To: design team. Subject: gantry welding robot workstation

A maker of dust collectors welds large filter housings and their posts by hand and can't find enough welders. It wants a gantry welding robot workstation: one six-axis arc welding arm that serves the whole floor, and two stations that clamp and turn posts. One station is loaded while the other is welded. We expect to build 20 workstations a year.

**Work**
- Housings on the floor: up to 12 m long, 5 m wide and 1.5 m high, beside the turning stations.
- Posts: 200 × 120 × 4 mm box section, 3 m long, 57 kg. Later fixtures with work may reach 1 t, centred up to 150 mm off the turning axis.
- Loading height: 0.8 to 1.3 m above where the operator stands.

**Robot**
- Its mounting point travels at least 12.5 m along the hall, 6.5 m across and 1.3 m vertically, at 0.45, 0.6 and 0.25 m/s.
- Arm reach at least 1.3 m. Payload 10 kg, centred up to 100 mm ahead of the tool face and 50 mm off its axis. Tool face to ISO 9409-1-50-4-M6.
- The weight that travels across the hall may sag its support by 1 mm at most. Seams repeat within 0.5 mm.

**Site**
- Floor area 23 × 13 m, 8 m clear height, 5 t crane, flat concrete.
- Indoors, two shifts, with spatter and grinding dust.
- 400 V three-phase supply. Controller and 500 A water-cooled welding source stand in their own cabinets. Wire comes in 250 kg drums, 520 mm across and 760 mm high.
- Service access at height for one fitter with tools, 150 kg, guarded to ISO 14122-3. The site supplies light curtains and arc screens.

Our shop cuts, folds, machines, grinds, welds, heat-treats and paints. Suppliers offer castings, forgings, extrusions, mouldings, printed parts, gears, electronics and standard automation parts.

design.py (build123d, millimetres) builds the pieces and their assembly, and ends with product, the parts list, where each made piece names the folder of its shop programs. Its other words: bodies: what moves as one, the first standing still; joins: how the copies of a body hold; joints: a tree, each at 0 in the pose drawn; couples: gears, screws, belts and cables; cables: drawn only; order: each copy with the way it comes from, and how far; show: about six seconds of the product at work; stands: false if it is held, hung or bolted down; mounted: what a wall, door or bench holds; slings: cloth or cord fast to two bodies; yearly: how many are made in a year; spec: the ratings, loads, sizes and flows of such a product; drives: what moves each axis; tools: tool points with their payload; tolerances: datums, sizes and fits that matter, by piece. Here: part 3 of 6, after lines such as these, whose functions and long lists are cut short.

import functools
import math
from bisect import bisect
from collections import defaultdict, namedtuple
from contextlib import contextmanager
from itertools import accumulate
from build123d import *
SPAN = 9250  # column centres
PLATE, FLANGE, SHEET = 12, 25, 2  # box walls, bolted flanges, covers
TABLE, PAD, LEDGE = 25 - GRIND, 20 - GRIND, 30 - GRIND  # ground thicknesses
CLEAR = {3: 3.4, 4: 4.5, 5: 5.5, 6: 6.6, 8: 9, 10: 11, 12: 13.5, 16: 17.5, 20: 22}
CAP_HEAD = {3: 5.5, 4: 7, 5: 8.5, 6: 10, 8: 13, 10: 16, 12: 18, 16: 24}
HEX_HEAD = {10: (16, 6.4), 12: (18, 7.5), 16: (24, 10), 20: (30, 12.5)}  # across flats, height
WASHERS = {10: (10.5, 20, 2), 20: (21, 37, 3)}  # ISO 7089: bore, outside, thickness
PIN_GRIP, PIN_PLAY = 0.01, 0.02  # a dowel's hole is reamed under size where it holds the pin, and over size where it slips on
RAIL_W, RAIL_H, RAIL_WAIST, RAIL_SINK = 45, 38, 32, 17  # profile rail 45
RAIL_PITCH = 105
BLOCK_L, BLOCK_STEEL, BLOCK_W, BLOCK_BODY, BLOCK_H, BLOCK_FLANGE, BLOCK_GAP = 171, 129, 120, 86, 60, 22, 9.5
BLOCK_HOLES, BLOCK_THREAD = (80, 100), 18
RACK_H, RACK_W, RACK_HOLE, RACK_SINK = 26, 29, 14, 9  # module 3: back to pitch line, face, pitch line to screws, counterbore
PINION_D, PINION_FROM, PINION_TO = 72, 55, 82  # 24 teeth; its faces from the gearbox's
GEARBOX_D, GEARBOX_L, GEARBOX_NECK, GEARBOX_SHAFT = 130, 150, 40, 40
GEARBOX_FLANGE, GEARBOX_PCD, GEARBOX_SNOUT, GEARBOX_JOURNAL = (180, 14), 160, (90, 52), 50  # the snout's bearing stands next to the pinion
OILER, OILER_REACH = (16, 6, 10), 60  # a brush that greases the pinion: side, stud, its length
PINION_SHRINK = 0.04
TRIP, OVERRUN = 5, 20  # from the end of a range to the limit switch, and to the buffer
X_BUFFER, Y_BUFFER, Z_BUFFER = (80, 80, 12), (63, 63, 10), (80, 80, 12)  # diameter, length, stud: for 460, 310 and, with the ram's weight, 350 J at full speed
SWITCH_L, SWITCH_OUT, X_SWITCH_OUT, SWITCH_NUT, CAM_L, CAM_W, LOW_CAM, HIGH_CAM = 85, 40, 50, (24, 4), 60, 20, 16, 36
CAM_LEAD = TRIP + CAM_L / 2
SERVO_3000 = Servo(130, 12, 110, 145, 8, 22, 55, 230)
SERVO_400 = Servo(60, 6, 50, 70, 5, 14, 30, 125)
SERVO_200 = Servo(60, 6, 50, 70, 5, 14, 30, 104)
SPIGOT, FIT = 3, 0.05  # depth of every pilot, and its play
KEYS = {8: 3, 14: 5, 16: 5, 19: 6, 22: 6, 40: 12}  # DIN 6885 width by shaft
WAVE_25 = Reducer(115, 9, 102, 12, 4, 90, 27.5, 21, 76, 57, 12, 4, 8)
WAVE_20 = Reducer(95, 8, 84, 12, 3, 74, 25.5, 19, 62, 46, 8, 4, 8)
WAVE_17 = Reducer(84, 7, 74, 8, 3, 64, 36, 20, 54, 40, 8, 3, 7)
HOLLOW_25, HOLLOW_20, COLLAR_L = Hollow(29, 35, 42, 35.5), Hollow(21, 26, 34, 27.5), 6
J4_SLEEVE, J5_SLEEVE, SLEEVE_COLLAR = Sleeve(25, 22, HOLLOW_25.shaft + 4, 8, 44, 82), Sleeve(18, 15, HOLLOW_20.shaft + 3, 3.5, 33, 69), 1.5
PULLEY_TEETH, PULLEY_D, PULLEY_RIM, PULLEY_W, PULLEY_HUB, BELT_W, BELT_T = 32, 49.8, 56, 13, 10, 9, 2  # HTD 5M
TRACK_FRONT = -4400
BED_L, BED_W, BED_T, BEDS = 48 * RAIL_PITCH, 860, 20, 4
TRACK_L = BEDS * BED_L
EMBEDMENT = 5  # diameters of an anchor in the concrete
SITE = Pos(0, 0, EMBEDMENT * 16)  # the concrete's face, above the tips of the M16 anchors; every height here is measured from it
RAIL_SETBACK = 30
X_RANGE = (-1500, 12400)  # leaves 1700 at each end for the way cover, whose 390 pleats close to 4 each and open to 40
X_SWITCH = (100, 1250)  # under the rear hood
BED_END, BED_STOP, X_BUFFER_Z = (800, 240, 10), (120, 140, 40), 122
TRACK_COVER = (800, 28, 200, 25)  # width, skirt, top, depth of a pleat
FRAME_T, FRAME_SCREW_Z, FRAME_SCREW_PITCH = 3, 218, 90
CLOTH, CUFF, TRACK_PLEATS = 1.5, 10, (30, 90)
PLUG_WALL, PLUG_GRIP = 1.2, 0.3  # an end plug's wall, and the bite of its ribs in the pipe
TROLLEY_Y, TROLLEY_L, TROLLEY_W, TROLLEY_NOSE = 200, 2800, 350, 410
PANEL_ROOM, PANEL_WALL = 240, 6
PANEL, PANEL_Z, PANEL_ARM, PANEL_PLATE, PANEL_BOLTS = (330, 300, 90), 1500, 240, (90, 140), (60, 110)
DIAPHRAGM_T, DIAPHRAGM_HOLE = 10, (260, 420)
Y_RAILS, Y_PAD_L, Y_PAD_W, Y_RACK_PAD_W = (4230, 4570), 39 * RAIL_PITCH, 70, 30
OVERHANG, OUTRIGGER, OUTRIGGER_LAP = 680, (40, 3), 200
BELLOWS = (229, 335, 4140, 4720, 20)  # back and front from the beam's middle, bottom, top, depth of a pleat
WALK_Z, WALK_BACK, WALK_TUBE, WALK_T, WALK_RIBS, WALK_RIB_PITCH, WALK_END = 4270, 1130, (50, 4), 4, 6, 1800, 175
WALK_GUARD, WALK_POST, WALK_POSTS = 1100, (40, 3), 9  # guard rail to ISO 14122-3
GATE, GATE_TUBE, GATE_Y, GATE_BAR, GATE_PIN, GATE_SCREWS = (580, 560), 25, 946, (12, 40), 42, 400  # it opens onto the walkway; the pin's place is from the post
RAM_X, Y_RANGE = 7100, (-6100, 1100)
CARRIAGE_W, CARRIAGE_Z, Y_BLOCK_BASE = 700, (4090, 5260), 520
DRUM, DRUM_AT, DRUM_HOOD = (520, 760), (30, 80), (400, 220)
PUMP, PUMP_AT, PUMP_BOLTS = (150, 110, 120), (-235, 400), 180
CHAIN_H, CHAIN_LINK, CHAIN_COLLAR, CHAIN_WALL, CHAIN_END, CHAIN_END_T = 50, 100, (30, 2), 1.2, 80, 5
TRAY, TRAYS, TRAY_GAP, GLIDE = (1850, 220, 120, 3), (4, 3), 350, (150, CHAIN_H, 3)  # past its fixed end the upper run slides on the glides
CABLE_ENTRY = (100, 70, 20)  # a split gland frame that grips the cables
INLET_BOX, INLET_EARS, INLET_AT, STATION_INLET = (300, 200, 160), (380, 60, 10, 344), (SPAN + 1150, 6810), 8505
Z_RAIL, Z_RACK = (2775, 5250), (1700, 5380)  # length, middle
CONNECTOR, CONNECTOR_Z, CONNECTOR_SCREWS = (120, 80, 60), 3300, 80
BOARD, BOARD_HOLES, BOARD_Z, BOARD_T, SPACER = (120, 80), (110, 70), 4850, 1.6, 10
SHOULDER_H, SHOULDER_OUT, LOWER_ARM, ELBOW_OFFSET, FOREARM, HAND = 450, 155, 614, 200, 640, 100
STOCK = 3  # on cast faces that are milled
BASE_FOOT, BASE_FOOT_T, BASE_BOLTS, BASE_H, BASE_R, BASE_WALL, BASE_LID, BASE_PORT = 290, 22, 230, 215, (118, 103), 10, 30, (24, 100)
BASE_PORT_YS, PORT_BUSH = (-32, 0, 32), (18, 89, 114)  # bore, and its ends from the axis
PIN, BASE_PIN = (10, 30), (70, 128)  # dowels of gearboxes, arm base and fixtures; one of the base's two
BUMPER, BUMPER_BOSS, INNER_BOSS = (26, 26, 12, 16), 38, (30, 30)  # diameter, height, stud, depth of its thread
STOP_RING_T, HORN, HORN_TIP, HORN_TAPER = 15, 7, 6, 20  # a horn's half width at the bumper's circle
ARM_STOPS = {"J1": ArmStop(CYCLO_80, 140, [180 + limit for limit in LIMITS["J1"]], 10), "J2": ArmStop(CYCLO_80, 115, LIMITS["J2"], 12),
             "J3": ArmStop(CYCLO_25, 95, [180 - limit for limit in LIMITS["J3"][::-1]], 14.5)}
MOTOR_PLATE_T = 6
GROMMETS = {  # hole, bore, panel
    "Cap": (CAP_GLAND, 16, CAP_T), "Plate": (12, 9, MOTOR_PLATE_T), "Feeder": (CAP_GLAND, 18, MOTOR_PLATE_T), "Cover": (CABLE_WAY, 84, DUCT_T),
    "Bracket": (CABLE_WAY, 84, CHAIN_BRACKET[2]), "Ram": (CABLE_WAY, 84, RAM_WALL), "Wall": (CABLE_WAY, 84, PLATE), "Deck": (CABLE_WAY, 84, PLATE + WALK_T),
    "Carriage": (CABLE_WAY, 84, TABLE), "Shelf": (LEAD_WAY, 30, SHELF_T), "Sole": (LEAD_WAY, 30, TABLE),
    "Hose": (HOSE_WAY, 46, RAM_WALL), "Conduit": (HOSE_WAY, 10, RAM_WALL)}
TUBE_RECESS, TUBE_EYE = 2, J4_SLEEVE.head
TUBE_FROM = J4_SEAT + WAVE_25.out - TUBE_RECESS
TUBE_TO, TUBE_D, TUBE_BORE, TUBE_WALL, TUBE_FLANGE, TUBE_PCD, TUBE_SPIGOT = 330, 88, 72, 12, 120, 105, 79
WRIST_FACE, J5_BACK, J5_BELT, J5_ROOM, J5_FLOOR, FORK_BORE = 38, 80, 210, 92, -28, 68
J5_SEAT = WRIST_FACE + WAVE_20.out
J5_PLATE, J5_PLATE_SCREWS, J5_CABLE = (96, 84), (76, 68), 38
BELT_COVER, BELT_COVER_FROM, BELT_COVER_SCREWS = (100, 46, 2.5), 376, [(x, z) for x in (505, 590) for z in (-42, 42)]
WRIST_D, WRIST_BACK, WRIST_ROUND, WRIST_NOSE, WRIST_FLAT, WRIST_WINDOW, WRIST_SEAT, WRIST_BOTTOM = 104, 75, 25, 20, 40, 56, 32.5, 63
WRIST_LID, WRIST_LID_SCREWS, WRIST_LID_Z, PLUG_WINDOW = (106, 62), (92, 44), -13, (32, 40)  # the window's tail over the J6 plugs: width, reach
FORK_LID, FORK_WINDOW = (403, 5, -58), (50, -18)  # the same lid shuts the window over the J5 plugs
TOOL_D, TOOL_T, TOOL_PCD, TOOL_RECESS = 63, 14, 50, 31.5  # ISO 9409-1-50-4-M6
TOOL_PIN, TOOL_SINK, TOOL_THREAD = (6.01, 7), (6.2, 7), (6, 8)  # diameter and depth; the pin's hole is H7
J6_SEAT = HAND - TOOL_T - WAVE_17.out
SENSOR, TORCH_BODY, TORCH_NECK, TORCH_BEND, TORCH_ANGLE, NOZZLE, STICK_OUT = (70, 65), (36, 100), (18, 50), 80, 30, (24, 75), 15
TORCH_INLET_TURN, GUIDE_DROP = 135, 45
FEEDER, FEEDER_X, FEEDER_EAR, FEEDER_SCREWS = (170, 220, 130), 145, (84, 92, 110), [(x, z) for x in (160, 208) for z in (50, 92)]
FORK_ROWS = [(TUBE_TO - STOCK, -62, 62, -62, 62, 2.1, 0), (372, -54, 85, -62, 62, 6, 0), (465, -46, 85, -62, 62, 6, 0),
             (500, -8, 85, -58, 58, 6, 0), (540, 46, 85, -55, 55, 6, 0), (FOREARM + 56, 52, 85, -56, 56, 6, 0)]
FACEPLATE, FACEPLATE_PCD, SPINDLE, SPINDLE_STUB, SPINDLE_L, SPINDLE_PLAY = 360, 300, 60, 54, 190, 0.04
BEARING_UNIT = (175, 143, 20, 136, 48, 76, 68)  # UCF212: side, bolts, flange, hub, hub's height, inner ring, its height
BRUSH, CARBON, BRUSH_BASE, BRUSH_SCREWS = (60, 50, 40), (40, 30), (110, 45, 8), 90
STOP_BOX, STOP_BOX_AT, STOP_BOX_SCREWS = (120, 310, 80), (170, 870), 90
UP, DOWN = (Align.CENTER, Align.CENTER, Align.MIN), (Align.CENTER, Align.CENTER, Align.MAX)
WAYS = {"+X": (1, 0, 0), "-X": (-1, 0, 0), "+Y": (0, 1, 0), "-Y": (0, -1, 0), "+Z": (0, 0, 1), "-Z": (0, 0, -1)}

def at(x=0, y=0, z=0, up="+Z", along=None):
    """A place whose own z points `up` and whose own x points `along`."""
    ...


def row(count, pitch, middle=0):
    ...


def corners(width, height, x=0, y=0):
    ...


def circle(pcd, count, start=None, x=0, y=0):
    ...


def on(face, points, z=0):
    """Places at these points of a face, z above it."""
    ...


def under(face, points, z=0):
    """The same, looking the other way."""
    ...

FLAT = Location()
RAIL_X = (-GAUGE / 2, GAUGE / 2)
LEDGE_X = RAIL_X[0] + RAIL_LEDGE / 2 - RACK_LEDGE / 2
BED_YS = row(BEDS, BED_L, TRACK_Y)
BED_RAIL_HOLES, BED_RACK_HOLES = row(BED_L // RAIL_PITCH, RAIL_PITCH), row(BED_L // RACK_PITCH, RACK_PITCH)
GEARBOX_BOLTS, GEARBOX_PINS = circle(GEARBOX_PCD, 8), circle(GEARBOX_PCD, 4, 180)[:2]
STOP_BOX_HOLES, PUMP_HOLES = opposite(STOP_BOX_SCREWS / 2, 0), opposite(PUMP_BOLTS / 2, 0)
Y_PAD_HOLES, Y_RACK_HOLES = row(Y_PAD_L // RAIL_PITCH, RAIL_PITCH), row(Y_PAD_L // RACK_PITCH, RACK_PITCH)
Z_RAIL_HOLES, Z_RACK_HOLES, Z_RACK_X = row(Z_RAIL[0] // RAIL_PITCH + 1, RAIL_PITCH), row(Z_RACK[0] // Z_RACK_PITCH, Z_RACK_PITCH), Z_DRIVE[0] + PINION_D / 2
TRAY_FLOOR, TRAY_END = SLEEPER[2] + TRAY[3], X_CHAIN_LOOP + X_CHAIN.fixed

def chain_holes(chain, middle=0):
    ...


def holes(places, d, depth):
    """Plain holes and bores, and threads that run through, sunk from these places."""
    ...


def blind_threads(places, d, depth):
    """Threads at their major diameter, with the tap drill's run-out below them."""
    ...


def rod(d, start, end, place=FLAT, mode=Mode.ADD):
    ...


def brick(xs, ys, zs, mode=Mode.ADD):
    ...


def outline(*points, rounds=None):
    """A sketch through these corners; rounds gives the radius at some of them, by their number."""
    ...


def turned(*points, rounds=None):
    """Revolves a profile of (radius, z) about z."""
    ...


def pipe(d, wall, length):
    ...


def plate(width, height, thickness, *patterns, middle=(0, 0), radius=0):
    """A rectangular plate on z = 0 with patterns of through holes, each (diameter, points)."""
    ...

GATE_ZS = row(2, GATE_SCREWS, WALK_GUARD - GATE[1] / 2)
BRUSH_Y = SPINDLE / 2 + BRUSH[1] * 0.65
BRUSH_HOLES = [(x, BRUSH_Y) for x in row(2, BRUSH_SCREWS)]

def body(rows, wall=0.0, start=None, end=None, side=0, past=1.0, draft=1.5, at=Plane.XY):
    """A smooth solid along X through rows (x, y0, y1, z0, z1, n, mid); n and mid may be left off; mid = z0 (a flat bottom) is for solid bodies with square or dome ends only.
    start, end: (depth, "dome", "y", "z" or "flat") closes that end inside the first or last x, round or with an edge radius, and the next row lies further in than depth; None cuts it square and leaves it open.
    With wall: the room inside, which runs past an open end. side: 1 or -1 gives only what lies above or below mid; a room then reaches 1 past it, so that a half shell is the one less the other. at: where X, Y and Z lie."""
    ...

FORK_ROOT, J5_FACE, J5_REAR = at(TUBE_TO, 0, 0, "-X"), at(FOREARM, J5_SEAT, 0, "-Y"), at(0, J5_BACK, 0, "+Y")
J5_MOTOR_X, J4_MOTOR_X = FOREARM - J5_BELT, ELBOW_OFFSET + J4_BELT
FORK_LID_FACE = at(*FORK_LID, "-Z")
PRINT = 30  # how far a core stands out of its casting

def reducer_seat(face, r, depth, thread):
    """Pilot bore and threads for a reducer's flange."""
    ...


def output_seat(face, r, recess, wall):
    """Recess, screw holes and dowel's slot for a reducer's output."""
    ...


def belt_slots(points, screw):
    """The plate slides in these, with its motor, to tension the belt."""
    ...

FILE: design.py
def motor_seat(x, servo):
    holes(on(FLAT, [(x, 0)], MOTOR_PLATE_T), servo.pilot + 0.6, MOTOR_PLATE_T)
    holes(on(FLAT, circle(servo.pcd, 4, x=x), MOTOR_PLATE_T), servo.screw, MOTOR_PLATE_T)


TUBE_L = TUBE_TO - TUBE_FROM
TUBE_OUTSIDE = [(TUBE_D / 2 - 1, 0), (TUBE_D / 2, 1), (TUBE_D / 2, TUBE_L - 70), (TUBE_D / 2 + 2, TUBE_L - TUBE_WALL), (TUBE_FLANGE / 2 - 1, TUBE_L - TUBE_WALL),
                (TUBE_FLANGE / 2, TUBE_L - TUBE_WALL + 1), (TUBE_FLANGE / 2, TUBE_L), (TUBE_SPIGOT / 2, TUBE_L), (TUBE_SPIGOT / 2, TUBE_L + SPIGOT - 0.5), (TUBE_SPIGOT / 2 - 0.5, TUBE_L + SPIGOT)]


def make_forearm_tube():
    eye, recess = TUBE_EYE / 2, (WAVE_25.out_d + FIT) / 2
    with BuildPart() as tube:
        turned(*TUBE_OUTSIDE, (TUBE_BORE / 2, TUBE_L + SPIGOT), (TUBE_BORE / 2, TUBE_WALL), (eye, TUBE_WALL), (eye, TUBE_RECESS), (recess, TUBE_RECESS), (recess, 0.5), (recess + 0.5, 0))
        holes(under(FLAT, circle(WAVE_25.out_pcd, WAVE_25.out_n)), CLEAR[WAVE_25.out_screw], TUBE_WALL)
        holes(on(FLAT, circle(TUBE_PCD, 8), TUBE_L), CLEAR[6], TUBE_WALL)
    return tube.part


@functools.cache
def fork_skin():
    return body(FORK_ROWS, end=(56, "y"))


@functools.cache
def fork_core():
    with BuildPart() as core:
        rod(J5_ROOM, J5_FLOOR, J5_BACK + PRINT, at(J5_MOTOR_X, 0, 0, "+Y"))
        fillet(core.edges().sort_by(Axis.Y)[0], 4)
        rod(FORK_BORE, TUBE_TO - STOCK - PRINT, J5_MOTOR_X - 20, at(up="+X"))
    return core.part


def make_wrist_fork():
    with BuildPart() as fork:
        add(fork_skin())
        add(fork_core(), mode=Mode.SUBTRACT)
        rod(300, 0, 20, FORK_ROOT, Mode.SUBTRACT)
        holes([FORK_ROOT], TUBE_SPIGOT + FIT, SPIGOT + 1)
        blind_threads(on(FORK_ROOT, circle(TUBE_PCD, 8)), 6, 15)
        brick((0, 800), (J5_BACK, J5_BACK + 20), (-100, 100), Mode.SUBTRACT)
        blind_threads(on(J5_REAR, corners(*J5_PLATE_SCREWS, J5_MOTOR_X) + BELT_COVER_SCREWS), 4, 10)
        rod(WAVE_20.d + 6, 0, 20, J5_FACE, Mode.SUBTRACT)
        reducer_seat(J5_FACE, WAVE_20, J5_BACK - J5_SEAT, 9)
        brick(row(2, WRIST_LID[0] + 4, FORK_LID[0]), (-100, 100), (-100, FORK_LID[2]), Mode.SUBTRACT)
        holes([FORK_LID_FACE * Pos(FORK_WINDOW[1], 0)], FORK_WINDOW[0], -FORK_LID[2])
        blind_threads(on(FORK_LID_FACE, corners(*WRIST_LID_SCREWS)), 3, 7)
    return fork.part


def make_wrist_motor_plate():
    with BuildPart() as part:
        add(plate(*J5_PLATE, MOTOR_PLATE_T, (GROMMETS["Plate"][0], [(J5_CABLE, 0)]), radius=8))
        extrude(belt_slots(corners(*J5_PLATE_SCREWS), 4), MOTOR_PLATE_T, mode=Mode.SUBTRACT)
        motor_seat(0, SERVO_200)
    return part.part


def make_belt_cover():
    width, height, wall = BELT_COVER

    def shape(inset):
        half, start, end = width / 2 - inset, BELT_COVER_FROM + inset, FOREARM + width / 2 - inset
        return outline((start, -half), (end, -half), (end, half), (start, half), rounds={0: 14 - inset, 1: half - 1, 2: half - 1, 3: 14 - inset})

    with BuildPart() as room:
        extrude(shape(wall), height - wall)
        fillet(room.edges().group_by(Axis.Z)[-1], 10 - wall)
        holes(on(FLAT, BELT_COVER_SCREWS, height), 14, height)  # leaves the bosses standing
    with BuildPart() as cover:
        extrude(shape(0), height)
        fillet(cover.edges().group_by(Axis.Z)[-1], 10)
        add(room.part, mode=Mode.SUBTRACT)
        holes(on(FLAT, BELT_COVER_SCREWS, height), CLEAR[4], height)
        holes(on(FLAT, BELT_COVER_SCREWS, height), 9, height - 8)
    return cover.part


def make_wrist_housing():
    """Turned about its own z, which is the J6 axis."""
    radius, bore = WRIST_D / 2, (WAVE_17.body + FIT) / 2
    hub, lid = at(0, WRIST_FLAT, 0, "+Y"), at(0, -WRIST_FLAT, 0, "-Y", "+Z")
    with BuildPart() as wrist:
        turned((0, -WRIST_BACK), (radius, -WRIST_BACK), (radius, J6_SEAT - WRIST_NOSE), (WAVE_17.d / 2 + 1, J6_SEAT), (bore + 0.5, J6_SEAT), (bore, J6_SEAT - 0.5),
               (bore, -WRIST_BOTTOM), (0, -WRIST_BOTTOM), rounds={1: WRIST_ROUND})
        for side in (-1, 1):
            brick((-radius, radius), (side * WRIST_FLAT, side * WRIST_D), (-WRIST_D, WRIST_D), Mode.SUBTRACT)
        blind_threads(on(FLAT, circle(WAVE_17.pcd, WAVE_17.n), J6_SEAT), WAVE_17.screw, 8)
        holes([lid], WRIST_WINDOW, WRIST_FLAT + WRIST_SEAT)
        with BuildSketch(Plane(lid * Pos(-PLUG_WINDOW[1] / 2, 0))):
            SlotCenterToCenter(*PLUG_WINDOW[::-1])
        extrude(amount=-WRIST_FLAT / 2, mode=Mode.SUBTRACT)
        output_seat(hub, WAVE_20, WRIST_FLAT - WRIST_FACE, WRIST_FLAT - WRIST_SEAT)
        holes([hub], J5_SLEEVE.head, WRIST_FLAT - WRIST_SEAT)
        blind_threads(on(lid, corners(*WRIST_LID_SCREWS, WRIST_LID_Z)), 3, 7)
    return wrist.part


def sleeve_outside(s):
    tube, head = s.d / 2, (s.head - FIT) / 2
    return [(tube - 0.4, -s.length), (tube, 0.4 - s.length), (tube, -s.grip), (head - 0.4, -s.grip), (head, 0.4 - s.grip), (head, 0), (s.collar / 2, 0), (s.collar / 2, SLEEVE_COLLAR)]


def cable_sleeve(s):
    """Bonded into the driven link, it stands clear inside the reducer's input shaft and pulley."""
    with BuildPart() as sleeve:
        turned(*sleeve_outside(s), (s.bore / 2, SLEEVE_COLLAR), (s.bore / 2, -s.length))
    return sleeve.part


def make_forearm_sleeve():
    return cable_sleeve(J4_SLEEVE)


def make_wrist_sleeve():
    return cable_sleeve(J5_SLEEVE)


def make_wrist_lid():
    return plate(*WRIST_LID, SHEET, (CLEAR[3], corners(*WRIST_LID_SCREWS)), radius=8)


def make_tool_flange():
    radius, recess = TOOL_D / 2, (WAVE_17.out_d + FIT) / 2
    with BuildPart() as flange:
        turned((0, 0), (recess, 0), (recess, -2), (radius, -2), (radius, TOOL_T - 1), (radius - 1, TOOL_T), (TOOL_RECESS / 2, TOOL_T), (TOOL_RECESS / 2, TOOL_T - 6), (0, TOOL_T - 6))
        holes(on(FLAT, circle(WAVE_17.out_pcd, WAVE_17.out_n), TOOL_T), CLEAR[3], TOOL_T)
        holes(on(FLAT, circle(WAVE_17.out_pcd, WAVE_17.out_n), TOOL_T), *TOOL_SINK)
        blind_threads(on(FLAT, circle(TOOL_PCD, 4), TOOL_T), *TOOL_THREAD)
        holes(on(FLAT, [(TOOL_PCD / 2, 0)], TOOL_T), *TOOL_PIN)
    return flange.part


# ================================================================ bought parts
def make_cap_screw(d, length):
    with BuildPart() as screw:
        Cylinder(CAP_HEAD[d] / 2, d, align=UP)
        Cylinder(d / 2, length, align=DOWN)
        with BuildSketch(Plane.XY.offset(d)):
            RegularPolygon(0.4 * d, 6, major_radius=False)
        extrude(amount=-0.55 * d, mode=Mode.SUBTRACT)
    return screw.part


def make_hex_bolt(d, length):
    with BuildPart() as bolt:
        with BuildSketch():
            RegularPolygon(HEX_HEAD[d][0] / 2, 6, major_radius=False)
        extrude(amount=HEX_HEAD[d][1])
        Cylinder(d / 2, length, align=DOWN)
    return bolt.part


def make_button_screw(d, length):
    head, height = {3: (5.7, 1.65), 4: (7.6, 2.2), 6: (10.5, 3.3)}[d]
    with BuildPart() as screw:
        turned((0, -length), (d / 2, -length), (d / 2, 0), (head / 2, 0), (head / 2, 0.15 * height), (0.36 * head, 0.75 * height), (0.2 * head, height), (0, height))
    return screw.part


def make_set_screw(d, length):
    with BuildPart() as screw:
        turned((0, 0), (d / 2, 0), (d / 2, 0.25 * d - length), (d / 4, -length), (0, -length))
    return screw.part


def make_anchor(d, grip):
    """Stud, washer and nut; the stud goes on into the concrete."""
    with BuildPart() as anchor:
        with BuildSketch():
            RegularPolygon(HEX_HEAD[d][0] / 2, 6, major_radius=False)
        extrude(amount=d)
        rod(2 * d, 0, 0.2 * d)
        rod(d, -grip - EMBEDMENT * d, 1.4 * d)
    return anchor.part


def make_nut(d, flats, height):
    with BuildPart() as nut:
        with BuildSketch():
            RegularPolygon(flats / 2, 6, major_radius=False)
            Circle(d / 2, mode=Mode.SUBTRACT)
        extrude(amount=height)
    return nut.part


def make_washer(d):
    bore, outside, thickness = WASHERS[d]
    return pipe(outside, (outside - bore) / 2, thickness)


def make_spacer():
    return pipe(6, 1.4, SPACER)


def make_dowel(d, length):
    with BuildPart() as pin:
        Cylinder(d / 2, length, align=UP)
        chamfer(pin.edges().filter_by(GeomType.CIRCLE), d / 10)
    return pin.part


def make_grommet(size):
    hole, bore, t = size
    r, inside = hole / 2, bore / 2
    with BuildPart() as grommet:
        turned((inside, -2), (r + 1.5, -2), (r + 1.5, 0), (r, 0), (r, t), (r + 2, t), (r + 1, t + 2.5), (inside, t + 2.5))
    return grommet.part


def make_port_bush():
    bore, start, end = PORT_BUSH
    r = BASE_PORT[0] / 2 + 0.2  # squeezed in its hole
    with BuildPart() as bush:
        turned((bore / 2, start), (r - 1, start), (r, start + 2), (r, end), (r + 2, end), (r + 2, end + 3), (bore / 2, end + 3))
    return bush.part


def make_pipe_plug(size):
    """Its two thin ribs are larger than the pipe's bore, and fold back as it is knocked in."""
    d, wall = size
    bore = d / 2 - wall
    stem, rib = bore - 1, bore + PLUG_GRIP
    ribs = [corner for z in (-9, -5) for corner in ((stem, z - 1), (rib, z), (stem, z))]
    with BuildPart() as plug:
        turned((0, 0), (stem - PLUG_WALL, 0), (stem - PLUG_WALL, -12), (stem, -12), *ribs, (stem, 0), (d / 2, 0), (d / 2 - 1, PLUG_WALL), (0, PLUG_WALL))
    return plug.part


def rail_section(play=0):
    w, n, h = RAIL_W / 2 + play, RAIL_WAIST / 2 + play, RAIL_H
    half = [(w, -play), (w, 0.45 * h), (n, 0.58 * h), (n, 0.68 * h), (w, 0.8 * h), (w, h - 2 + play), (w - 2, h + play)]
    return Plane.YZ * outline(*half, *[(-y, z) for y, z in half[::-1]])


def profile_rail(length, stations):
    with BuildPart() as rail:
        extrude(rail_section(), length / 2, both=True)
        holes([Pos(x, 0, RAIL_H) for x in stations], 14, RAIL_H)
        holes([Pos(x, 0, RAIL_H) for x in stations], 20, RAIL_SINK)
    return rail.part


def rack(length, stations):
    """Cut off at its pitch line, y = 0; the teeth look to +y."""
    with BuildPart() as bar:
        brick((-length / 2, length / 2), (-RACK_H, 0), (0, RACK_W))
        holes([Pos(x, -RACK_HOLE, RACK_W) for x in stations], CLEAR[8], RACK_W)
        holes([Pos(x, -RACK_HOLE, RACK_W) for x in stations], 15, RACK_SINK)
    return bar.part


def repeated(pattern, count, pitch):
    return [middle + x for middle in row(count, pitch) for x in pattern]


X_RAIL_STATIONS, X_RACK_STATIONS = repeated(BED_RAIL_HOLES, BEDS, BED_L), repeated(BED_RACK_HOLES, BEDS, BED_L)
Y_RAIL_STATIONS, Y_RACK_STATIONS = repeated(Y_PAD_HOLES, 2, Y_PAD_L), repeated(Y_RACK_HOLES, 2, Y_PAD_L)


def make_x_rail():
    return profile_rail(TRACK_L - 2 * RAIL_SETBACK, X_RAIL_STATIONS)


def make_y_rail():
    return profile_rail(2 * Y_PAD_L, Y_RAIL_STATIONS)


def make_z_rail():
    return profile_rail(Z_RAIL[0], Z_RAIL_HOLES)


def make_x_rack():
    return rack(TRACK_L - 2 * RAIL_SETBACK, X_RACK_STATIONS)


def make_y_rack():
    return rack(2 * Y_PAD_L, Y_RACK_STATIONS)


def make_z_rack():
    return rack(Z_RACK[0], Z_RACK_HOLES)


BLOCK_THREADS = on(FLAT, corners(*BLOCK_HOLES), BLOCK_H)


def make_guide_block():
    with BuildPart() as block:
        brick(row(2, BLOCK_STEEL), row(2, BLOCK_BODY), (BLOCK_GAP, BLOCK_H))
        brick(row(2, BLOCK_STEEL), row(2, BLOCK_W), (BLOCK_H - BLOCK_FLANGE, BLOCK_H))
        brick(row(2, BLOCK_L), row(2, BLOCK_BODY - 3), (BLOCK_GAP, BLOCK_H - 3))  # return caps and wipers
        extrude(rail_section(0.1), BLOCK_L, both=True, mode=Mode.SUBTRACT)
        holes(BLOCK_THREADS, 12, BLOCK_THREAD)
    return block.part


def key(d, start, end, mode=Mode.ADD):
    """A DIN 6885 key on the +x side of a shaft, or the keyway that takes it."""
    play = 0.2 * (mode == Mode.SUBTRACT)
    brick((0, d / 2 + 0.35 * KEYS[d] + play), row(2, KEYS[d] + play / 10), (start, end), mode)


def make_pinion():
    with BuildPart() as pinion:
        rod(PINION_D, PINION_FROM, PINION_TO)  # at its pitch circle
        rod(GEARBOX_SHAFT - PINION_SHRINK, PINION_FROM, PINION_TO, mode=Mode.SUBTRACT)
        key(GEARBOX_SHAFT, PINION_FROM, PINION_TO, Mode.SUBTRACT)
    return pinion.part


def motor_threads(servo, z):
    return under(FLAT, circle(servo.pcd, 4), z)

def make_gearbox_housing():
    servo = SERVO_3000
    with BuildPart() as housing:
        with BuildSketch(Plane.XY.offset(-GEARBOX_L)):
            RectangleRounded(servo.flange, servo.flange, 12)
        extrude(amount=GEARBOX_NECK)
        rod(GEARBOX_D, GEARBOX_NECK - GEARBOX_L, 0)
        rod(GEARBOX_FLANGE[0], -GEARBOX_FLANGE[1], 0)
        rod(GEARBOX_SNOUT[0], 0, GEARBOX_SNOUT[1])
        rod(sleeve_d(servo) + 0.1, -GEARBOX_L, -76, mode=Mode.SUBTRACT)
        rod(GEARBOX_JOURNAL + 0.1, -44, GEARBOX_SNOUT[1], mode=Mode.SUBTRACT)
        rod(91, -76, -44, mode=Mode.SUBTRACT)  # room of the planet carrier
        rod(servo.pilot + FIT, -GEARBOX_L, SPIGOT + 1 - GEARBOX_L, mode=Mode.SUBTRACT)
        holes(on(FLAT, GEARBOX_BOLTS), CLEAR[10], GEARBOX_FLANGE[1])
        holes(on(FLAT, GEARBOX_PINS), PIN[0] - PIN_GRIP, GEARBOX_FLANGE[1])
        key_hole(servo, GEARBOX_L, servo.flange)
        holes(motor_threads(servo, -GEARBOX_L), servo.screw, 2 * servo.screw)
    return housing.part


def make_gearbox_output():
    with BuildPart() as shaft:
        rod(90, -75.9, -44.1)
        rod(GEARBOX_JOURNAL, -45, PINION_FROM)
        rod(GEARBOX_SHAFT, PINION_FROM, PINION_TO)
        key(GEARBOX_SHAFT, PINION_FROM, PINION_TO - 2)
    return shaft.part


def make_pinion_oiler():
    side, stud, length = OILER
    with BuildPart() as oiler:
        Box(side, side, PINION_TO - TABLE - 3, align=UP)
        rod(stud, -length, 0)
        brick((0, OILER_REACH - PINION_D / 2 - 1), row(2, side / 2), (PINION_FROM - TABLE + 3, PINION_TO - TABLE - 3))  # bristles
    return oiler.part


def sleeve_d(servo):
    return servo.shaft + 2 * servo.screw + 2


def sleeve_screw(servo, back):
    return at(-servo.shaft / 2 - servo.screw, 0, SPIGOT + 6 + servo.screw - back, "-X")


def key_hole(servo, back, reach):
    """Lets the hexagon key through the case to the sleeve's set screw."""
    rod(servo.screw + 1, 0, reach, sleeve_screw(servo, back), Mode.SUBTRACT)


def input_sleeve(servo, back, end):
    """Keyed onto the motor's shaft, whose flange lies `back` behind the origin."""
    start, tip = SPIGOT + 4 - back, servo.reach + 1 - back
    with BuildPart() as sleeve:
        rod(sleeve_d(servo), start, end)
        rod(servo.shaft, start, tip, mode=Mode.SUBTRACT)
        key(servo.shaft, start, tip, Mode.SUBTRACT)
        rod(servo.screw, -servo.screw - 2, 2, sleeve_screw(servo, back), Mode.SUBTRACT)
    return sleeve.part


def make_gearbox_input():
    return input_sleeve(SERVO_3000, GEARBOX_L, -76.2)


def servo_room(servo):
    """Bore, rear and front of the rotor's room."""
    return 0.56 * servo.flange, -0.55 * servo.length, -1.6 * servo.thick


def make_servo_stator(servo):
    f, body_end = servo.flange, -0.78 * servo.length
    bore, rear, front = servo_room(servo)
    with BuildPart() as stator:
        with BuildSketch() as flange:
            Rectangle(f, f)
            chamfer(flange.vertices(), 0.08 * f)
        extrude(amount=-servo.thick)
        with BuildSketch(Plane.XY.offset(-servo.thick)):
            Rectangle(f, f)
            relief = f - servo.pcd * math.sqrt(0.5) + CAP_HEAD[servo.screw] + 3  # lets the key reach the screws
            with GridLocations(f, f, 2, 2):
                RectangleRounded(relief, relief, CAP_HEAD[servo.screw] / 2, mode=Mode.SUBTRACT)
        extrude(amount=body_end + servo.thick)
        rod(servo.pilot, 0, SPIGOT)
        brick(row(2, 0.3 * f), (f / 2, 0.7 * f), (body_end + 0.05 * f, body_end + 0.35 * f))  # keyed socket for power and brake
        rod(servo.shaft + 2.1, body_end, SPIGOT, mode=Mode.SUBTRACT)
        rod(bore + 1, rear, front, mode=Mode.SUBTRACT)
        rod(bore + 1, body_end + 0.06 * f, rear - 0.1 * f, mode=Mode.SUBTRACT)  # room of the brake
        holes(on(FLAT, circle(servo.pcd, 4)), CLEAR[servo.screw], servo.thick)
    return stator.part


def make_servo_rotor(servo):
    f, body_end = servo.flange, -0.78 * servo.length
    bore, rear, front = servo_room(servo)
    with BuildPart() as rotor:
        rod(servo.shaft + 2, body_end, 0)
        rod(bore, rear + 0.1, front - 0.1)  # magnets
        rod(bore, body_end + 0.06 * f + 1, body_end + 0.1 * f + 1)  # brake disc
        rod(0.15 * f, body_end - 0.1 * f, body_end)
        rod(0.4 * f, body_end - 0.1 * f - 2, body_end - 0.1 * f)  # code disc
        rod(servo.shaft, 0, servo.reach)
        key(servo.shaft, 0.3 * servo.reach, servo.reach - 2)
    return rotor.part


def make_servo_encoder(servo):
    f, body_end = servo.flange, -0.78 * servo.length
    with BuildPart() as cap:
        rod(0.72 * f, -servo.length, body_end)
        fillet(cap.edges().sort_by(Axis.Z)[0], 0.06 * f)
        brick(row(2, 0.2 * f), (0.3 * f, 0.55 * f), (body_end - 0.22 * f, body_end - 0.04 * f))  # keyed socket
        rod(0.5 * f, body_end - 0.1 * f - 5, body_end, mode=Mode.SUBTRACT)
    return cap.part


def output_threads(r):
    return on(FLAT, circle(r.out_pcd, r.out_n), r.out)


def reducer_case(r, bore):
    with BuildPart() as case:
        rod(r.body, -r.back, r.out - 4)
        chamfer(case.edges().filter_by(GeomType.CIRCLE), 1)
        rod(r.d, 0, r.thick)
        holes(on(FLAT, circle(r.pcd, r.n), r.thick), CLEAR[r.screw], r.thick)
        rod(r.out_d + 0.2, 2, r.out, mode=Mode.SUBTRACT)
        rod(r.out_d + 5, 3.9, 8.1, mode=Mode.SUBTRACT)  # race of the main bearing
        rod(bore + 0.2, -r.back, 2, mode=Mode.SUBTRACT)
    return case.part


def reducer_output(r, bore, depth):
    with BuildPart() as output:
        rod(r.out_d, 2.1, r.out)
        chamfer(output.edges().filter_by(GeomType.CIRCLE).sort_by(Axis.Z)[-1], 0.5)
        rod(r.out_d + 4.8, 4, 8)
        rod(bore + 0.2, 2, depth, mode=Mode.SUBTRACT)
        holes(output_threads(r), r.out_screw, r.out_thread)
        if r.pin:
            holes([Pos(r.out_pcd / 2, 0, r.out)], r.pin[0] - PIN_GRIP, r.pin[1] / 2)
    return output.part


def make_gearhead_case(r, servo):
    with BuildPart() as case:
        add(reducer_case(r, sleeve_d(servo)))
        rod(servo.pilot + FIT, -r.back, SPIGOT + 1 - r.back, mode=Mode.SUBTRACT)
        holes(motor_threads(servo, -r.back), servo.screw, 2 * servo.screw + 2)
        key_hole(servo, r.back, r.body)
    return case.part


def make_gearhead_output(r, servo):
    return reducer_output(r, sleeve_d(servo), 0.6 * r.out + 0.2)


def make_gearhead_input(r, servo):
    return input_sleeve(servo, r.back, 0.6 * r.out)


def make_hollow_case(r, hollow):
    return reducer_case(r, hollow.shaft)


def make_hollow_output(r, hollow):
    return reducer_output(r, hollow.shaft, r.out)


def collar_threads(r, hollow):
    return under(FLAT, circle(hollow.pcd, 6), -r.back - COLLAR_L)


def make_hollow_input(r, hollow):
    with BuildPart() as shaft:
        rod(hollow.shaft, -r.back - COLLAR_L, r.out + 1)
        rod(hollow.collar, -r.back - COLLAR_L, -r.back - 0.1)
        rod(hollow.bore, -r.back - COLLAR_L, r.out + 1, mode=Mode.SUBTRACT)
        holes(collar_threads(r, hollow), 3, 5)
    return shaft.part


def pulley():
    with BuildPart() as wheel:
        with BuildSketch():
            Circle(PULLEY_D / 2)
            with PolarLocations(PULLEY_D / 2 - 0.6, PULLEY_TEETH):
                Circle(1.55, mode=Mode.SUBTRACT)
        extrude(amount=PULLEY_W)
        rod(PULLEY_RIM, PULLEY_W - 1, PULLEY_W)
    return wheel.part


def make_reducer_pulley(hollow):
    with BuildPart() as wheel:
        add(pulley())
        rod(PULLEY_RIM, 0, 1)  # its two rims track the belt; the motor's pulley has one, and slides into it
        holes([Pos(0, 0, PULLEY_W)], hollow.bore - 2, PULLEY_W)
        holes(on(FLAT, circle(hollow.pcd, 6), PULLEY_W), CLEAR[3], PULLEY_W)
        holes(on(FLAT, circle(hollow.pcd, 6), PULLEY_W), 6, 5)
    return wheel.part


PULLEY_SET_SCREW = at(-15, 0, PULLEY_W + PULLEY_HUB / 2, "-X")


def make_motor_pulley():
    with BuildPart() as wheel:
        add(pulley())
        rod(30, PULLEY_W, PULLEY_W + PULLEY_HUB)
        rod(SERVO_400.shaft, 0, PULLEY_W + PULLEY_HUB, mode=Mode.SUBTRACT)
        key(SERVO_400.shaft, 0, PULLEY_W + PULLEY_HUB, Mode.SUBTRACT)
        holes([PULLEY_SET_SCREW], 4, 10)
    return wheel.part


def make_belt(centres):
    with BuildPart() as belt:
        with BuildSketch(Plane.XY.offset((PULLEY_W - BELT_W) / 2)):
            SlotCenterToCenter(centres, PULLEY_D + 2 * BELT_T)
            SlotCenterToCenter(centres, PULLEY_D, mode=Mode.SUBTRACT)
        extrude(amount=BELT_W)
    return belt.part


def make_buffer(size):
    d, length, stud = size
    with BuildPart() as buffer:
        turned((0, -2 * stud), (stud / 2, -2 * stud), (stud / 2, 0), (d / 2, 0), (0.45 * d, length), (0, length), rounds={4: d / 10})
    return buffer.part


def make_arm_bumper():
    d, height, stud, length = BUMPER
    with BuildPart() as bumper:
        turned((0, 1 - length), (stud / 2, 1 - length), (stud / 2, 0), (d / 2, 0), (d / 2, height), (0, height), rounds={4: 2})
    return bumper.part


def make_limit_switch():
    with BuildPart() as switch:
        rod(18, 0, SWITCH_L - 5)
        rod(16, SWITCH_L - 5, SWITCH_L)
    return switch.part


def pleated(length, pleats, path, depth):
    """Cloth folded along z over the three sides of a channel, whose corners the path gives with the inside on its left; a flat cuff at each end."""
    ways = [(Vector(b) - Vector(a)).normalized() for a, b in zip(path, path[1:])]
    lefts = [Vector(-w.Y, w.X) for w in ways]
    inward = [lefts[0], lefts[0] + lefts[1], lefts[1] + lefts[2], lefts[2]]
    creases = [(z, depth * (k % 2), CLOTH) for k, z in enumerate(row(2 * pleats + 1, (length - 4 * CLOTH) / (2 * pleats), length / 2))]
    rings = []
    for z, inset, width in [(0, 0, CUFF), (CLOTH, 0, CUFF), *creases, (length - CLOTH, 0, CUFF), (length, 0, CUFF)]:
        outer = [Vector(*p, z) + i * inset for p, i in zip(path, inward)]
        rings.append(outer + [p + i * width for p, i in zip(outer, inward)][::-1])
    folds = [[a[n - 1], a[n], b[n], b[n - 1]] for a, b in zip(rings, rings[1:]) for n in range(8)]
    return Solid(Shell([Face(Wire.make_polygon(points)) for points in (rings[0][::-1], *folds, rings[-1])])).fix()


TRACK_SPANS = ((TRACK_FRONT, TROLLEY_Y - TROLLEY_L / 2), (TROLLEY_Y + TROLLEY_L / 2, TRACK_FRONT + TRACK_L))
BEAM_SPANS = ((DIAPHRAGM_T - OVERHANG, RAM_X - CARRIAGE_W / 2), (RAM_X + CARRIAGE_W / 2, SPAN + OVERHANG - DIAPHRAGM_T))


def make_track_cover(span, pitch):
    width, skirt, top, depth = TRACK_COVER
    length = span[1] - span[0] - 2 * FRAME_T
    return pleated(length, round(length / pitch), [(width / 2, skirt), (width / 2, top), (-width / 2, top), (-width / 2, skirt)], depth)


def make_beam_bellows(span, pitch):
    back, front, bottom, top, depth = BELLOWS
    length = span[1] - span[0] - 2 * FRAME_T
    return pleated(length, round(length / pitch), [(-back, top), (-front, top), (-front, bottom), (-back, bottom)], depth)


def chain_ends(chain):
    """The screws of the fixed and of the moving end."""
    seat = chain.radius + CHAIN_H / 2 - CHAIN_END_T
    return ([at(chain.fixed - CHAIN_END / 2, -seat, z, "+Y") for z in chain_holes(chain)],
            [at(chain.moving - CHAIN_END / 2, seat, z, "-Y") for z in chain_holes(chain)])


def chain_band(chain, half):
    fixed, moving, outer, inner = chain.fixed - CHAIN_END, chain.moving - CHAIN_END, chain.radius + half, chain.radius - half
    with BuildSketch() as band:
        with BuildLine():
            Polyline((0, outer), (moving, outer), (moving, inner), (0, inner))
            ThreePointArc((0, inner), (-inner, 0), (0, -inner))
            Polyline((0, -inner), (fixed, -inner), (fixed, -outer), (0, -outer))
            ThreePointArc((0, -outer), (-outer, 0), (0, outer))
        make_face()
    return band.sketch


def make_cable_chain(chain):
    """Closed against spatter, with a collar at each link. Its bend is centred on the origin, and both runs point to +x; the fixed one lies at -y."""
    fixed, moving, radius, width = chain
    runs, in_bend = ((-1, fixed), (1, moving)), round(math.pi * radius / CHAIN_LINK)
    links = [Pos(x, side * radius) for side, run in runs for x in range(CHAIN_LINK // 2, run - 2 * CHAIN_END, CHAIN_LINK)]
    links += [Rot(0, 0, 180 * (k + 0.5) / in_bend) * Pos(0, radius) for k in range(in_bend)]
    with BuildPart() as part:
        for inset, mode in ((0, Mode.ADD), (CHAIN_WALL, Mode.SUBTRACT)):
            extrude(chain_band(chain, CHAIN_H / 2 - CHAIN_COLLAR[1] - inset), width / 2 - CHAIN_COLLAR[1] - inset, dir=(0, 0, 1), both=True, mode=mode)
            with Locations(*links):
                Box(CHAIN_COLLAR[0] - 2 * inset, CHAIN_H - 2 * inset, width - 2 * inset, mode=mode)
        for side, run in runs:
            outer = radius + CHAIN_H / 2
            brick((run - CHAIN_END - 10, run), (side * outer, side * (outer - CHAIN_END_T)), row(2, width))
        holes([place for end in chain_ends(chain) for place in end], CLEAR[6], CHAIN_END_T)
    return part.part


def make_wire_drum():
    r, height = DRUM[0] / 2, DRUM[1]
    with BuildPart() as drum:
        turned((0, 0), (r, 0), (r, 25), (r - 4, 30), (r - 4, height - 30), (r, height - 25), (r, height), (DRUM_HOOD[0] / 2 - 10, height),
               (DRUM_HOOD[0] / 2 - 10, 20), (0, 20))
    return drum.part


def make_drum_hood():
    r, height = DRUM_HOOD[0] / 2, DRUM_HOOD[1]
    with BuildPart() as hood:
        turned((r, 0), (r - 20, 0.5 * height), (30, height - 30), (16, height), (5, height), (5, height - 12), (15, height - 12), (26, height - 34), (r - 23, 0.5 * height - 2), (r - 3, 0), rounds={1: 120, 8: 117})
        turned((r - 14, -15), (r - 11, -15), (r - 11, 0), (r + 30, 0), (r + 30, 3), (r - 14, 3))  # brim and spigot
    return hood.part


def make_conduit_guide():
    with BuildPart() as guide:
        turned((0, -50), (4, -50), (4, 0), (15, 0), (15, 12), (0, 12))
        with Locations(at(0, 0, GUIDE_DROP, "+X")):
            Torus(26, 12)
    return guide.part


def make_lubricator():
    with BuildPart() as pump:
        add(plate(PUMP_BOLTS + 30, PUMP[1], 5, (CLEAR[8], PUMP_HOLES), radius=8))
        Box(*PUMP, align=UP)
        rod(PUMP[1] - 10, PUMP[2], 2.2 * PUMP[2])  # grease pot
    return pump.part


INLET_ANCHORS = [(x, 0) for x in row(2, INLET_EARS[3])]


def make_inlet_box():
    with BuildPart() as box:
        Box(*INLET_BOX, align=UP)
        fillet(box.edges().filter_by(Axis.Z), 10)
        add(plate(*INLET_EARS[:3], (CLEAR[12], INLET_ANCHORS), radius=10))
        for x in row(4, 60):
            rod(40, 0, 25, at(x, INLET_BOX[1] / 2, INLET_BOX[2] / 2, "+Y"))  # keyed sockets to controller and welder
        with Locations(at(0, -INLET_BOX[1] / 2, TRAY_FLOOR + CHAIN_H / 2, "-Y"), at(0, 0, INLET_BOX[2], along="+Y")):
            Box(*CABLE_ENTRY, align=UP)
    return box.part


CONNECTOR_THREADS = under(FLAT, [(x, 0) for x in row(2, CONNECTOR_SCREWS)])


def make_arm_connector():
    with BuildPart() as connector:
        Box(*CONNECTOR, align=UP)
        fillet(connector.edges().filter_by(Axis.X), 8)
        holes(CONNECTOR_THREADS, 6, 12)
    return connector.part


PANEL_THREADS = [at(0, z, x, "-X") for x, z in corners(*PANEL_BOLTS)]
STOP_BUTTON, BEACON = at(PANEL[0] - 45, -PANEL[1] / 2 + 50, PANEL[2] / 2), at(PANEL[0] - 45, PANEL[1] / 2, 0, "+Y")


def make_operator_panel():
    width, height, depth = PANEL
    with BuildPart() as panel:
        brick((0, width), row(2, height), row(2, depth))
        fillet(panel.edges().filter_by(Axis.Z), 12)
        brick((25, width - 90), (-height / 2 + 90, height / 2 - 30), (depth / 2 - 3, depth / 2), Mode.SUBTRACT)  # screen
        for x in row(4, 50, 115):
            rod(26, 0, 8, Pos(x, 50 - height / 2, depth / 2))  # start, hold, reset, mode
        holes(PANEL_THREADS, 8, 16)
        brick((PANEL_ROOM, width - PANEL_WALL), row(2, height - 2 * PANEL_WALL), row(2, depth - 2 * PANEL_WALL), Mode.SUBTRACT)  # wiring room beside the screen
        holes([STOP_BUTTON, BEACON], 22, PANEL_WALL + 1)
    return panel.part


def make_stop_button():
    with BuildPart() as button:
        turned((0, -15), (11, -15), (11, 0), (15, 0), (15, 11), (10, 11), (10, 20), (20, 20), (20, 34), (0, 39), rounds={8: 5})
    return button.part


STOP_BOX_BUTTON = Pos(0, STOP_BOX[1] / 2 - 55, STOP_BOX[2])


def make_stop_box():
    depth = STOP_BOX[2]
    with BuildPart() as box:
        add(plate(*STOP_BOX, (CLEAR[6], STOP_BOX_HOLES), radius=10))
        holes(on(FLAT, STOP_BOX_HOLES, depth), 12, depth - 10)
        holes([STOP_BOX_BUTTON], 22, 16)
        for y in row(2, 80, -40):
            rod(26, 0, 8, Pos(0, y, depth))  # release, reset
    return box.part


GATE_THREADS = [at(0, -GATE_PIN, z, "-Y") for z in GATE_ZS]
GATE_FOOT, GATE_CLOSER = WALK_GUARD - GATE[1], 90


def make_gate_hinge():
    """Its lower knuckle holds the closing spring, the end stops and the safety switch."""
    t, width = GATE_BAR
    with BuildPart() as hinge:
        brick(row(2, width), (-GATE_PIN, t - GATE_PIN), (GATE_FOOT - GATE_CLOSER, WALK_GUARD + t))
        for zs in ((GATE_FOOT - GATE_CLOSER, GATE_FOOT - 0.1), (WALK_GUARD + 0.5, WALK_GUARD + t)):
            brick(row(2, width), (-GATE_PIN, width / 2), zs)
        rod(t, GATE_FOOT - t, WALK_GUARD + t)
        holes(GATE_THREADS, 8, t)
    return hinge.part


def make_gate_leaf():
    def shape(inset, radius):
        near, far, low, high = inset - GATE_TUBE / 2, GATE[0] - inset, GATE_FOOT + inset, WALK_GUARD - inset
        return Plane.XZ * outline((near, low), (far, low), (far, high), (near, high), rounds={1: radius - inset, 2: radius - inset})

    with BuildPart() as leaf:
        extrude(shape(0, 90), GATE_TUBE / 2, both=True)
        extrude(shape(GATE_TUBE, 90), GATE_TUBE / 2, both=True, mode=Mode.SUBTRACT)
        rod(GATE_BAR[0] + 0.1, GATE_FOOT, WALK_GUARD, mode=Mode.SUBTRACT)
    return leaf.part


def make_beacon():
    with BuildPart() as lamp:
        turned((0, -15), (11, -15), (11, 0), (30, 0), (30, 90), (0, 90), rounds={4: 15})
    return lamp.part


SENSOR_THREADS = on(FLAT, circle(TOOL_PCD, 4, 0), SENSOR[1])


def make_collision_sensor():
    r, length = SENSOR[0] / 2, SENSOR[1]
    with BuildPart() as sensor:
        turned((0, -4), (TOOL_RECESS / 2 - 0.02, -4), (TOOL_RECESS / 2 - 0.02, 0), (r, 0), (r, 0.6 * length), (r - 3, 0.65 * length), (r - 3, length), (0, length))
        holes(on(FLAT, circle(TOOL_PCD, 4), length), CLEAR[6], length)
        holes(on(FLAT, circle(TOOL_PCD, 4), length), 11, length - 10)
        holes(under(FLAT, [(TOOL_PCD / 2, 0)]), 6.05, 7)
        holes(SENSOR_THREADS, 4, 10)
    return sensor.part


NOZZLE_AT = Pos(TORCH_BEND, 0, TORCH_BODY[1] + TORCH_NECK[1]) * Rot(0, TORCH_ANGLE, 0) * Pos(-TORCH_BEND, 0, 0)
TORCH_INLET = Rot(0, 0, TORCH_INLET_TURN) * at(TORCH_BODY[0], 0, 45, "+X")


def make_torch_body():
    r, length = TORCH_BODY[0] / 2, TORCH_BODY[1]
    with BuildPart() as torch:
        turned((0, 0), (SENSOR[0] / 2 - 3, 0), (SENSOR[0] / 2 - 3, 6), (r, 6), (r, length - 20), (r - 5, length), (0, length))
        rod(26, -TORCH_BODY[0], 0, TORCH_INLET)
        holes(on(FLAT, circle(TOOL_PCD, 4, 0), 6), CLEAR[4], 6)
    return torch.part


def make_torch_neck():
    start = TORCH_BODY[1] + TORCH_NECK[1]
    with BuildPart() as neck:
        with BuildSketch(Plane.XY.offset(start)):
            Circle(TORCH_NECK[0] / 2)
        revolve(axis=Axis((TORCH_BEND, 0, start), (0, 1, 0)), revolution_arc=TORCH_ANGLE)
        rod(TORCH_NECK[0], TORCH_BODY[1], start)
    return neck.part


def make_torch_nozzle():
    r, length = NOZZLE[0] / 2, NOZZLE[1]
    with BuildPart() as nozzle:
        turned((0, 0), (r, 0), (r, length - 25), (r - 3, length), (r - 4.5, length), (r - 3, 30), (3, 30), (3, length - 2), (0.6, length), (0.6, length + STICK_OUT), (0, length + STICK_OUT))
    return nozzle.part


FEEDER_THREADS = under(FLAT, [(x - FEEDER_X, -z) for x, z in FEEDER_SCREWS])
FEEDER_OUTLET, FEEDER_INLET = at(40, FEEDER[1] / 2, FEEDER[2] / 2, "+Y"), at(-40, -FEEDER[1] / 2, FEEDER[2] / 2, "-Y")
FEEDER_SUPPLY = FEEDER_INLET * Pos(80, 0)


def make_wire_feeder():
    with BuildPart() as feeder:
        Box(*FEEDER, align=UP)
        fillet(feeder.edges().filter_by(Axis.Z), 8)
        for port, d in ((FEEDER_OUTLET, 40), (FEEDER_INLET, 24), (FEEDER_SUPPLY, 50)):
            rod(d, 0, 25, port)
        for y in row(2, 90):
            rod(30, 0, 12, Pos(-40, y, FEEDER[2]))  # pressure knobs of the rolls
        holes(FEEDER_THREADS, 6, 14)
    return feeder.part


def make_bearing_housing():
    side, bolts, flange, hub, height, ring, _ = BEARING_UNIT
    with BuildPart() as housing:
        add(plate(side, side, flange, (19, corners(bolts, bolts)), radius=16))
        rod(hub, 0, height)
        rod(ring + 0.1, 0, height, mode=Mode.SUBTRACT)
        rod(ring + 20.2, 19.9, 38.1, mode=Mode.SUBTRACT)
    return housing.part


GRUB = at(0, BEARING_UNIT[5] / 2, BEARING_UNIT[6] - 10, "+Y")


def make_bearing_ring():
    ring, height = BEARING_UNIT[5:]
    with BuildPart() as inner:
        rod(ring, 4, height)
        rod(ring + 20, 20, 38)
        rod(SPINDLE, 0, height, mode=Mode.SUBTRACT)
        holes([GRUB], 10, 12)
    return inner.part


def make_earth_brush():
    width, height, depth = BRUSH
    middle = BRUSH_BASE[2] + depth / 2
    with BuildPart() as brush:
        brick(row(2, width), (SPINDLE / 2 + 15, SPINDLE / 2 + height), row(2, depth, middle))
        brick(row(2, CARBON[0]), (0, SPINDLE / 2 + 15), row(2, CARBON[1], middle))  # sprung carbon, bedded on the spindle
        rod(SPINDLE - SPINDLE_PLAY, 0, 2 * middle, mode=Mode.SUBTRACT)
    return brush.part


def make_brush_insulator():
    return plate(*BRUSH_BASE, (CLEAR[6], BRUSH_HOLES), middle=(0, BRUSH_Y), radius=5)


# ================================================================ where each copy goes, in the order of assembly
PLACES, BODIES, JOINS, JOINTS, COUPLES, DRIVES, SLINGS, MOUNTED, ORDER = defaultdict(list), defaultdict(list, floor=[]), [], [], [], [], [], [], []
BENCHES = [ORDER]  # the last one takes the steps
MOTORS = {}


def way_of(place):
    return [round(v, 6) for v in Plane(place).z_dir]


def point(place):
    return [round(v, 3) for v in place.position]


def copy_of(piece, place, body):
    PLACES[piece].append(SITE * place)
    name = f"{piece}-{len(PLACES[piece])}"
    BODIES[body].append(name)
    return name


def step(names, way, travel=200):
    """way: a name such as "+Z", or a place whose own z shows it."""
    BENCHES[-1].append({"put": names, "from": list(WAYS[way]) if isinstance(way, str) else way_of(way), "travel": travel})


def put(piece, body, *places, way=None, travel=200, weld=()):
    """Copies of one piece. Those that come the same way share a step; without a way, each comes along its own z."""
    names, steps = [copy_of(piece, place, body) for place in places], defaultdict(list)
    for name, place in zip(names, places):
        steps[way if isinstance(way, str) else tuple(way_of(way or place))].append((name, way or place))
        JOINS.extend([name, other, "weld"] for other in weld)
    for together in steps.values():
        step([name for name, _ in together], together[0][1], travel)
    return names


def fasten(kind, d, length, body, *batches):
    """One step for each batch of places, and for each way within it."""
    for places in batches:
        put(f"{kind} M{d}x{length}", body, *places, travel=length + 5)


def push_in(piece, body, place, into, join="snap", travel=30):
    JOINS.append([put(piece, body, place, travel=travel)[0], into, join])


def dowel(size, body, places, *into):
    """places: on the joint's face, looking the way the pins come from; into: the copies that grip them."""
    for pin in put("Dowel {}x{}".format(*size), body, *[place * Pos(0, 0, -size[1] / 2) for place in places], travel=size[1] + 10):
        JOINS.extend([pin, other, "press"] for other in into)


def fasten_on_washers(kind, d, length, body, places):
    put(f"Washer M{d}", body, *places, travel=10)
    fasten(kind, d, length, body, [place * Pos(0, 0, WASHERS[d][2]) for place in places])


def grommet(kind, body, place, into):
    """place: on the panel's back, looking through the hole."""
    push_in(f"{kind} grommet", body, place, into)


def limit_switch(body, face, out):
    """face: where it leaves its plate toward the cam. The gap is set on its thread, and locked from behind."""
    put("Limit switch", body, face * Pos(0, 0, out - SWITCH_L), way=face * at(up="-Z"), travel=90)
    put("Switch nut", body, face * at(z=-TABLE, up="-Z"), travel=30)


def anchor_down(piece, places):
    MOUNTED.extend(put(piece, "floor", *places, travel=300))


@contextmanager
def aside(name, way, travel=200):
    """What is put inside is built on a bench of its own, and then comes in as one."""
    BENCHES.append([])
    yield
    ORDER.append({"group": name, "steps": BENCHES.pop()})
    step(["@" + name], way, travel)


def joint(name, kind, carrier, moves, place, limits=None):
    JOINTS.append({"name": name, "type": kind, "on": carrier, "moves": moves, "at": point(SITE * place), "axis": way_of(place), **({"range": list(limits)} if limits else {})})


def drive(name, motor, rated, peak, speed):
    DRIVES.append({"joint": name, "by": motor, "rated": rated, "peak": peak, "speed": speed, "brake": True})


def servo(name, motor, size, place, body, screw_length):
    """A servo motor, screwed on by its flange; its rotor is a body of its own."""
    parts = [copy_of(f"{motor} stator", place, body), copy_of(f"{motor} rotor", place, f"{name} rotor"), copy_of(f"{motor} encoder", place, body)]
    step(parts, place * at(up="-Z"), size.reach + 10)
    fasten("Cap screw", size.screw, screw_length, body, under(place, circle(size.pcd, 4), -size.thick))
    joint(f"{name} rotor", "hinge", body, f"{name} rotor", place)
    MOTORS[name] = body, place, size
    return parts[:2]


def lock_sleeve(name, size, place, travel):
    put(f"Set screw M{size.screw}x{size.screw}", f"{name} rotor", place, travel=travel)


def rack_drive(name, ratio, motor, size, place, seat, table, body, rack_copy):
    """Planetary gearbox with its pinion and servo. It goes in from the motor's side of the plate at this place, once that runs on its guide blocks."""
    axis, face = name[0], place * seat.face
    with aside(f"{name} drive", face * at(up="-Z"), 120):
        parts = [copy_of(f"{axis} gearbox {part}", face, carrier) for part, carrier in (("housing", body), ("output", f"{name} pinion"), ("input", f"{name} rotor"))]
        step(parts, face)
        pinion, = put("Pinion", f"{name} pinion", face, travel=40)
        stator_rotor = servo(name, motor, size, face * Pos(0, 0, -GEARBOX_L), body, 25)
        lock_sleeve(name, size, face * sleeve_screw(size, GEARBOX_L), size.flange / 2)
    fasten("Cap screw", 10, 35, body, under(face, GEARBOX_BOLTS, -GEARBOX_FLANGE[1]))
    dowel(PIN, body, under(face, GEARBOX_PINS), table, parts[0])
    JOINS.append([pinion, parts[1], "press"])  # shrunk on over its key
    joint(f"{name} pinion", "hinge", body, f"{name} pinion", face)
    COUPLES.append({"follows": f"{name} pinion", "drive": axis, "ratio": 360 / (math.pi * PINION_D), "between": [pinion, rack_copy], "unit": True})
    COUPLES.append({"follows": f"{name} rotor", "drive": f"{name} pinion", "ratio": ratio, "between": [parts[2], parts[1]], "unit": True})
    return stator_rotor


def fit_pump(body, place):
    put("Lubricator", body, place)
    fasten("Cap screw", 8, 16, body, on(place, PUMP_HOLES, 5))


def fit_stop_box(body, place):
    step([copy_of("Stop box", place, body), copy_of("Stop box button", place * STOP_BOX_BUTTON, body)], place)
    fasten("Cap screw", 6, 16, body, on(place, STOP_BOX_HOLES, 10))


def gearhead(name, reducer, r, ratio, motor, size, face, turned_face, body, driven, lengths):
    """A reducer with its servo, which goes in through the seat's bore; lengths: of the motor's and the flange's screws."""
    with aside(f"{name} drive", face, r.back + size.length + 10):
        parts = [copy_of(f"{reducer} case", face, body), copy_of(f"{reducer} output", turned_face, driven), copy_of(f"{reducer} input", face, f"{name} rotor")]
        step(parts, face)
        stator_rotor = servo(name, motor, size, face * Pos(0, 0, -r.back), body, lengths[0])
        lock_sleeve(name, size, face * sleeve_screw(size, r.back), r.body / 2)
    if name in ARM_STOPS:
        put(f"{name} stop ring", body, face * Pos(0, 0, r.thick), travel=r.out)
    fasten("Cap screw", r.screw, lengths[1], body, on(face, circle(r.pcd, r.n), r.thick + STOP_RING_T * (name in ARM_STOPS)))
    if r.pin:
        dowel(r.pin, driven, [turned_face * Pos(r.out_pcd / 2, 0, r.out)], parts[1])
    COUPLES.append({"follows": f"{name} rotor", "drive": name, "ratio": ratio, "between": [parts[2], parts[1]], "unit": True})
    return stator_rotor


def guide(rail, rail_place, rail_body, stations, block_places, block_body):
    """The blocks are pushed along for the screws that lie under them."""
    name, blocks = copy_of(rail, rail_place, rail_body), [copy_of("Guide block", place, block_body) for place in block_places]
    step([name, *blocks], rail_place)
    batches = [], []
    for screw in on(rail_place, [(x, 0) for x in stations], RAIL_H - RAIL_SINK):
        batches[any((screw.position - place.position).length < RAIL_PITCH for place in block_places)].append(screw)
    fasten("Cap screw", 12, 35, rail_body, *batches)
    BENCHES[-1][-1]["aside"] = dict.fromkeys(blocks, [2 * BLOCK_L * v for v in way_of(rail_place * at(up="+X"))])


def lay_rack(piece, place, body, stations):
    name, = put(piece, body, place)
    fasten("Cap screw", 8, 35, body, [place * Pos(x, -RACK_HOLE, RACK_W - RACK_SINK) for x in stations])
    return name


def lay_chain(piece, chain, place, bodies, way, length):
    """length: of the screws at its fixed end."""
    name, = put(piece, bodies[0], place, way=way, travel=300)
    fixed, moving = ([place * screw for screw in end] for end in chain_ends(chain))
    fasten("Button screw", 6, length, bodies[0], fixed)
    if bodies[0] == "portal":  # the walkway's deck is too thin to tap
        put("Nut M6", "portal", *[screw * at(z=-CHAIN_END_T - TRAY[3] - WALK_T, up="-Z") for screw in fixed], travel=20)
    fasten("Button screw", 6, 12, bodies[1], moving)
    SLINGS.append([name, *bodies])


def build_track(x):
    plates = []
    for y in BED_YS:
        plates += put("Bed plate", "floor", at(x, y, 0, along="+Y"))
        put("Rack ledge", "floor", at(x + LEDGE_X, y, BED_T, along="+Y"), weld=plates[-1:])
        put("Rail ledge", "floor", at(x + RAIL_X[1], y, BED_T, along="+Y"), weld=plates[-1:])
    stops = []
    for bed, end, limit, side, up in zip((plates[0], plates[-1]), (TRACK_FRONT, TRACK_FRONT + TRACK_L + BED_END[2]), X_RANGE, (-1, 1), ("+Y", "-Y")):
        put("Bed end", "floor", at(x, end, 0, "-Y"), way="+Z", weld=[bed])
        stops.append(at(x, TROLLEY_Y + limit + side * (TROLLEY_L / 2 + OVERRUN + X_BUFFER[1] + BED_STOP[2]), 0, up, "+X" if side > 0 else "-X"))
        put("Bed stop", "floor", stops[-1], way="+Z", weld=[bed])
        put("High cam", "floor", at(x + X_SWITCH[0] - CAM_W / 2, X_SWITCH[1] + limit + side * CAM_LEAD, BED_T, "+X"), way="+Z", weld=[bed])
    MOUNTED.extend(plates)
    return stops
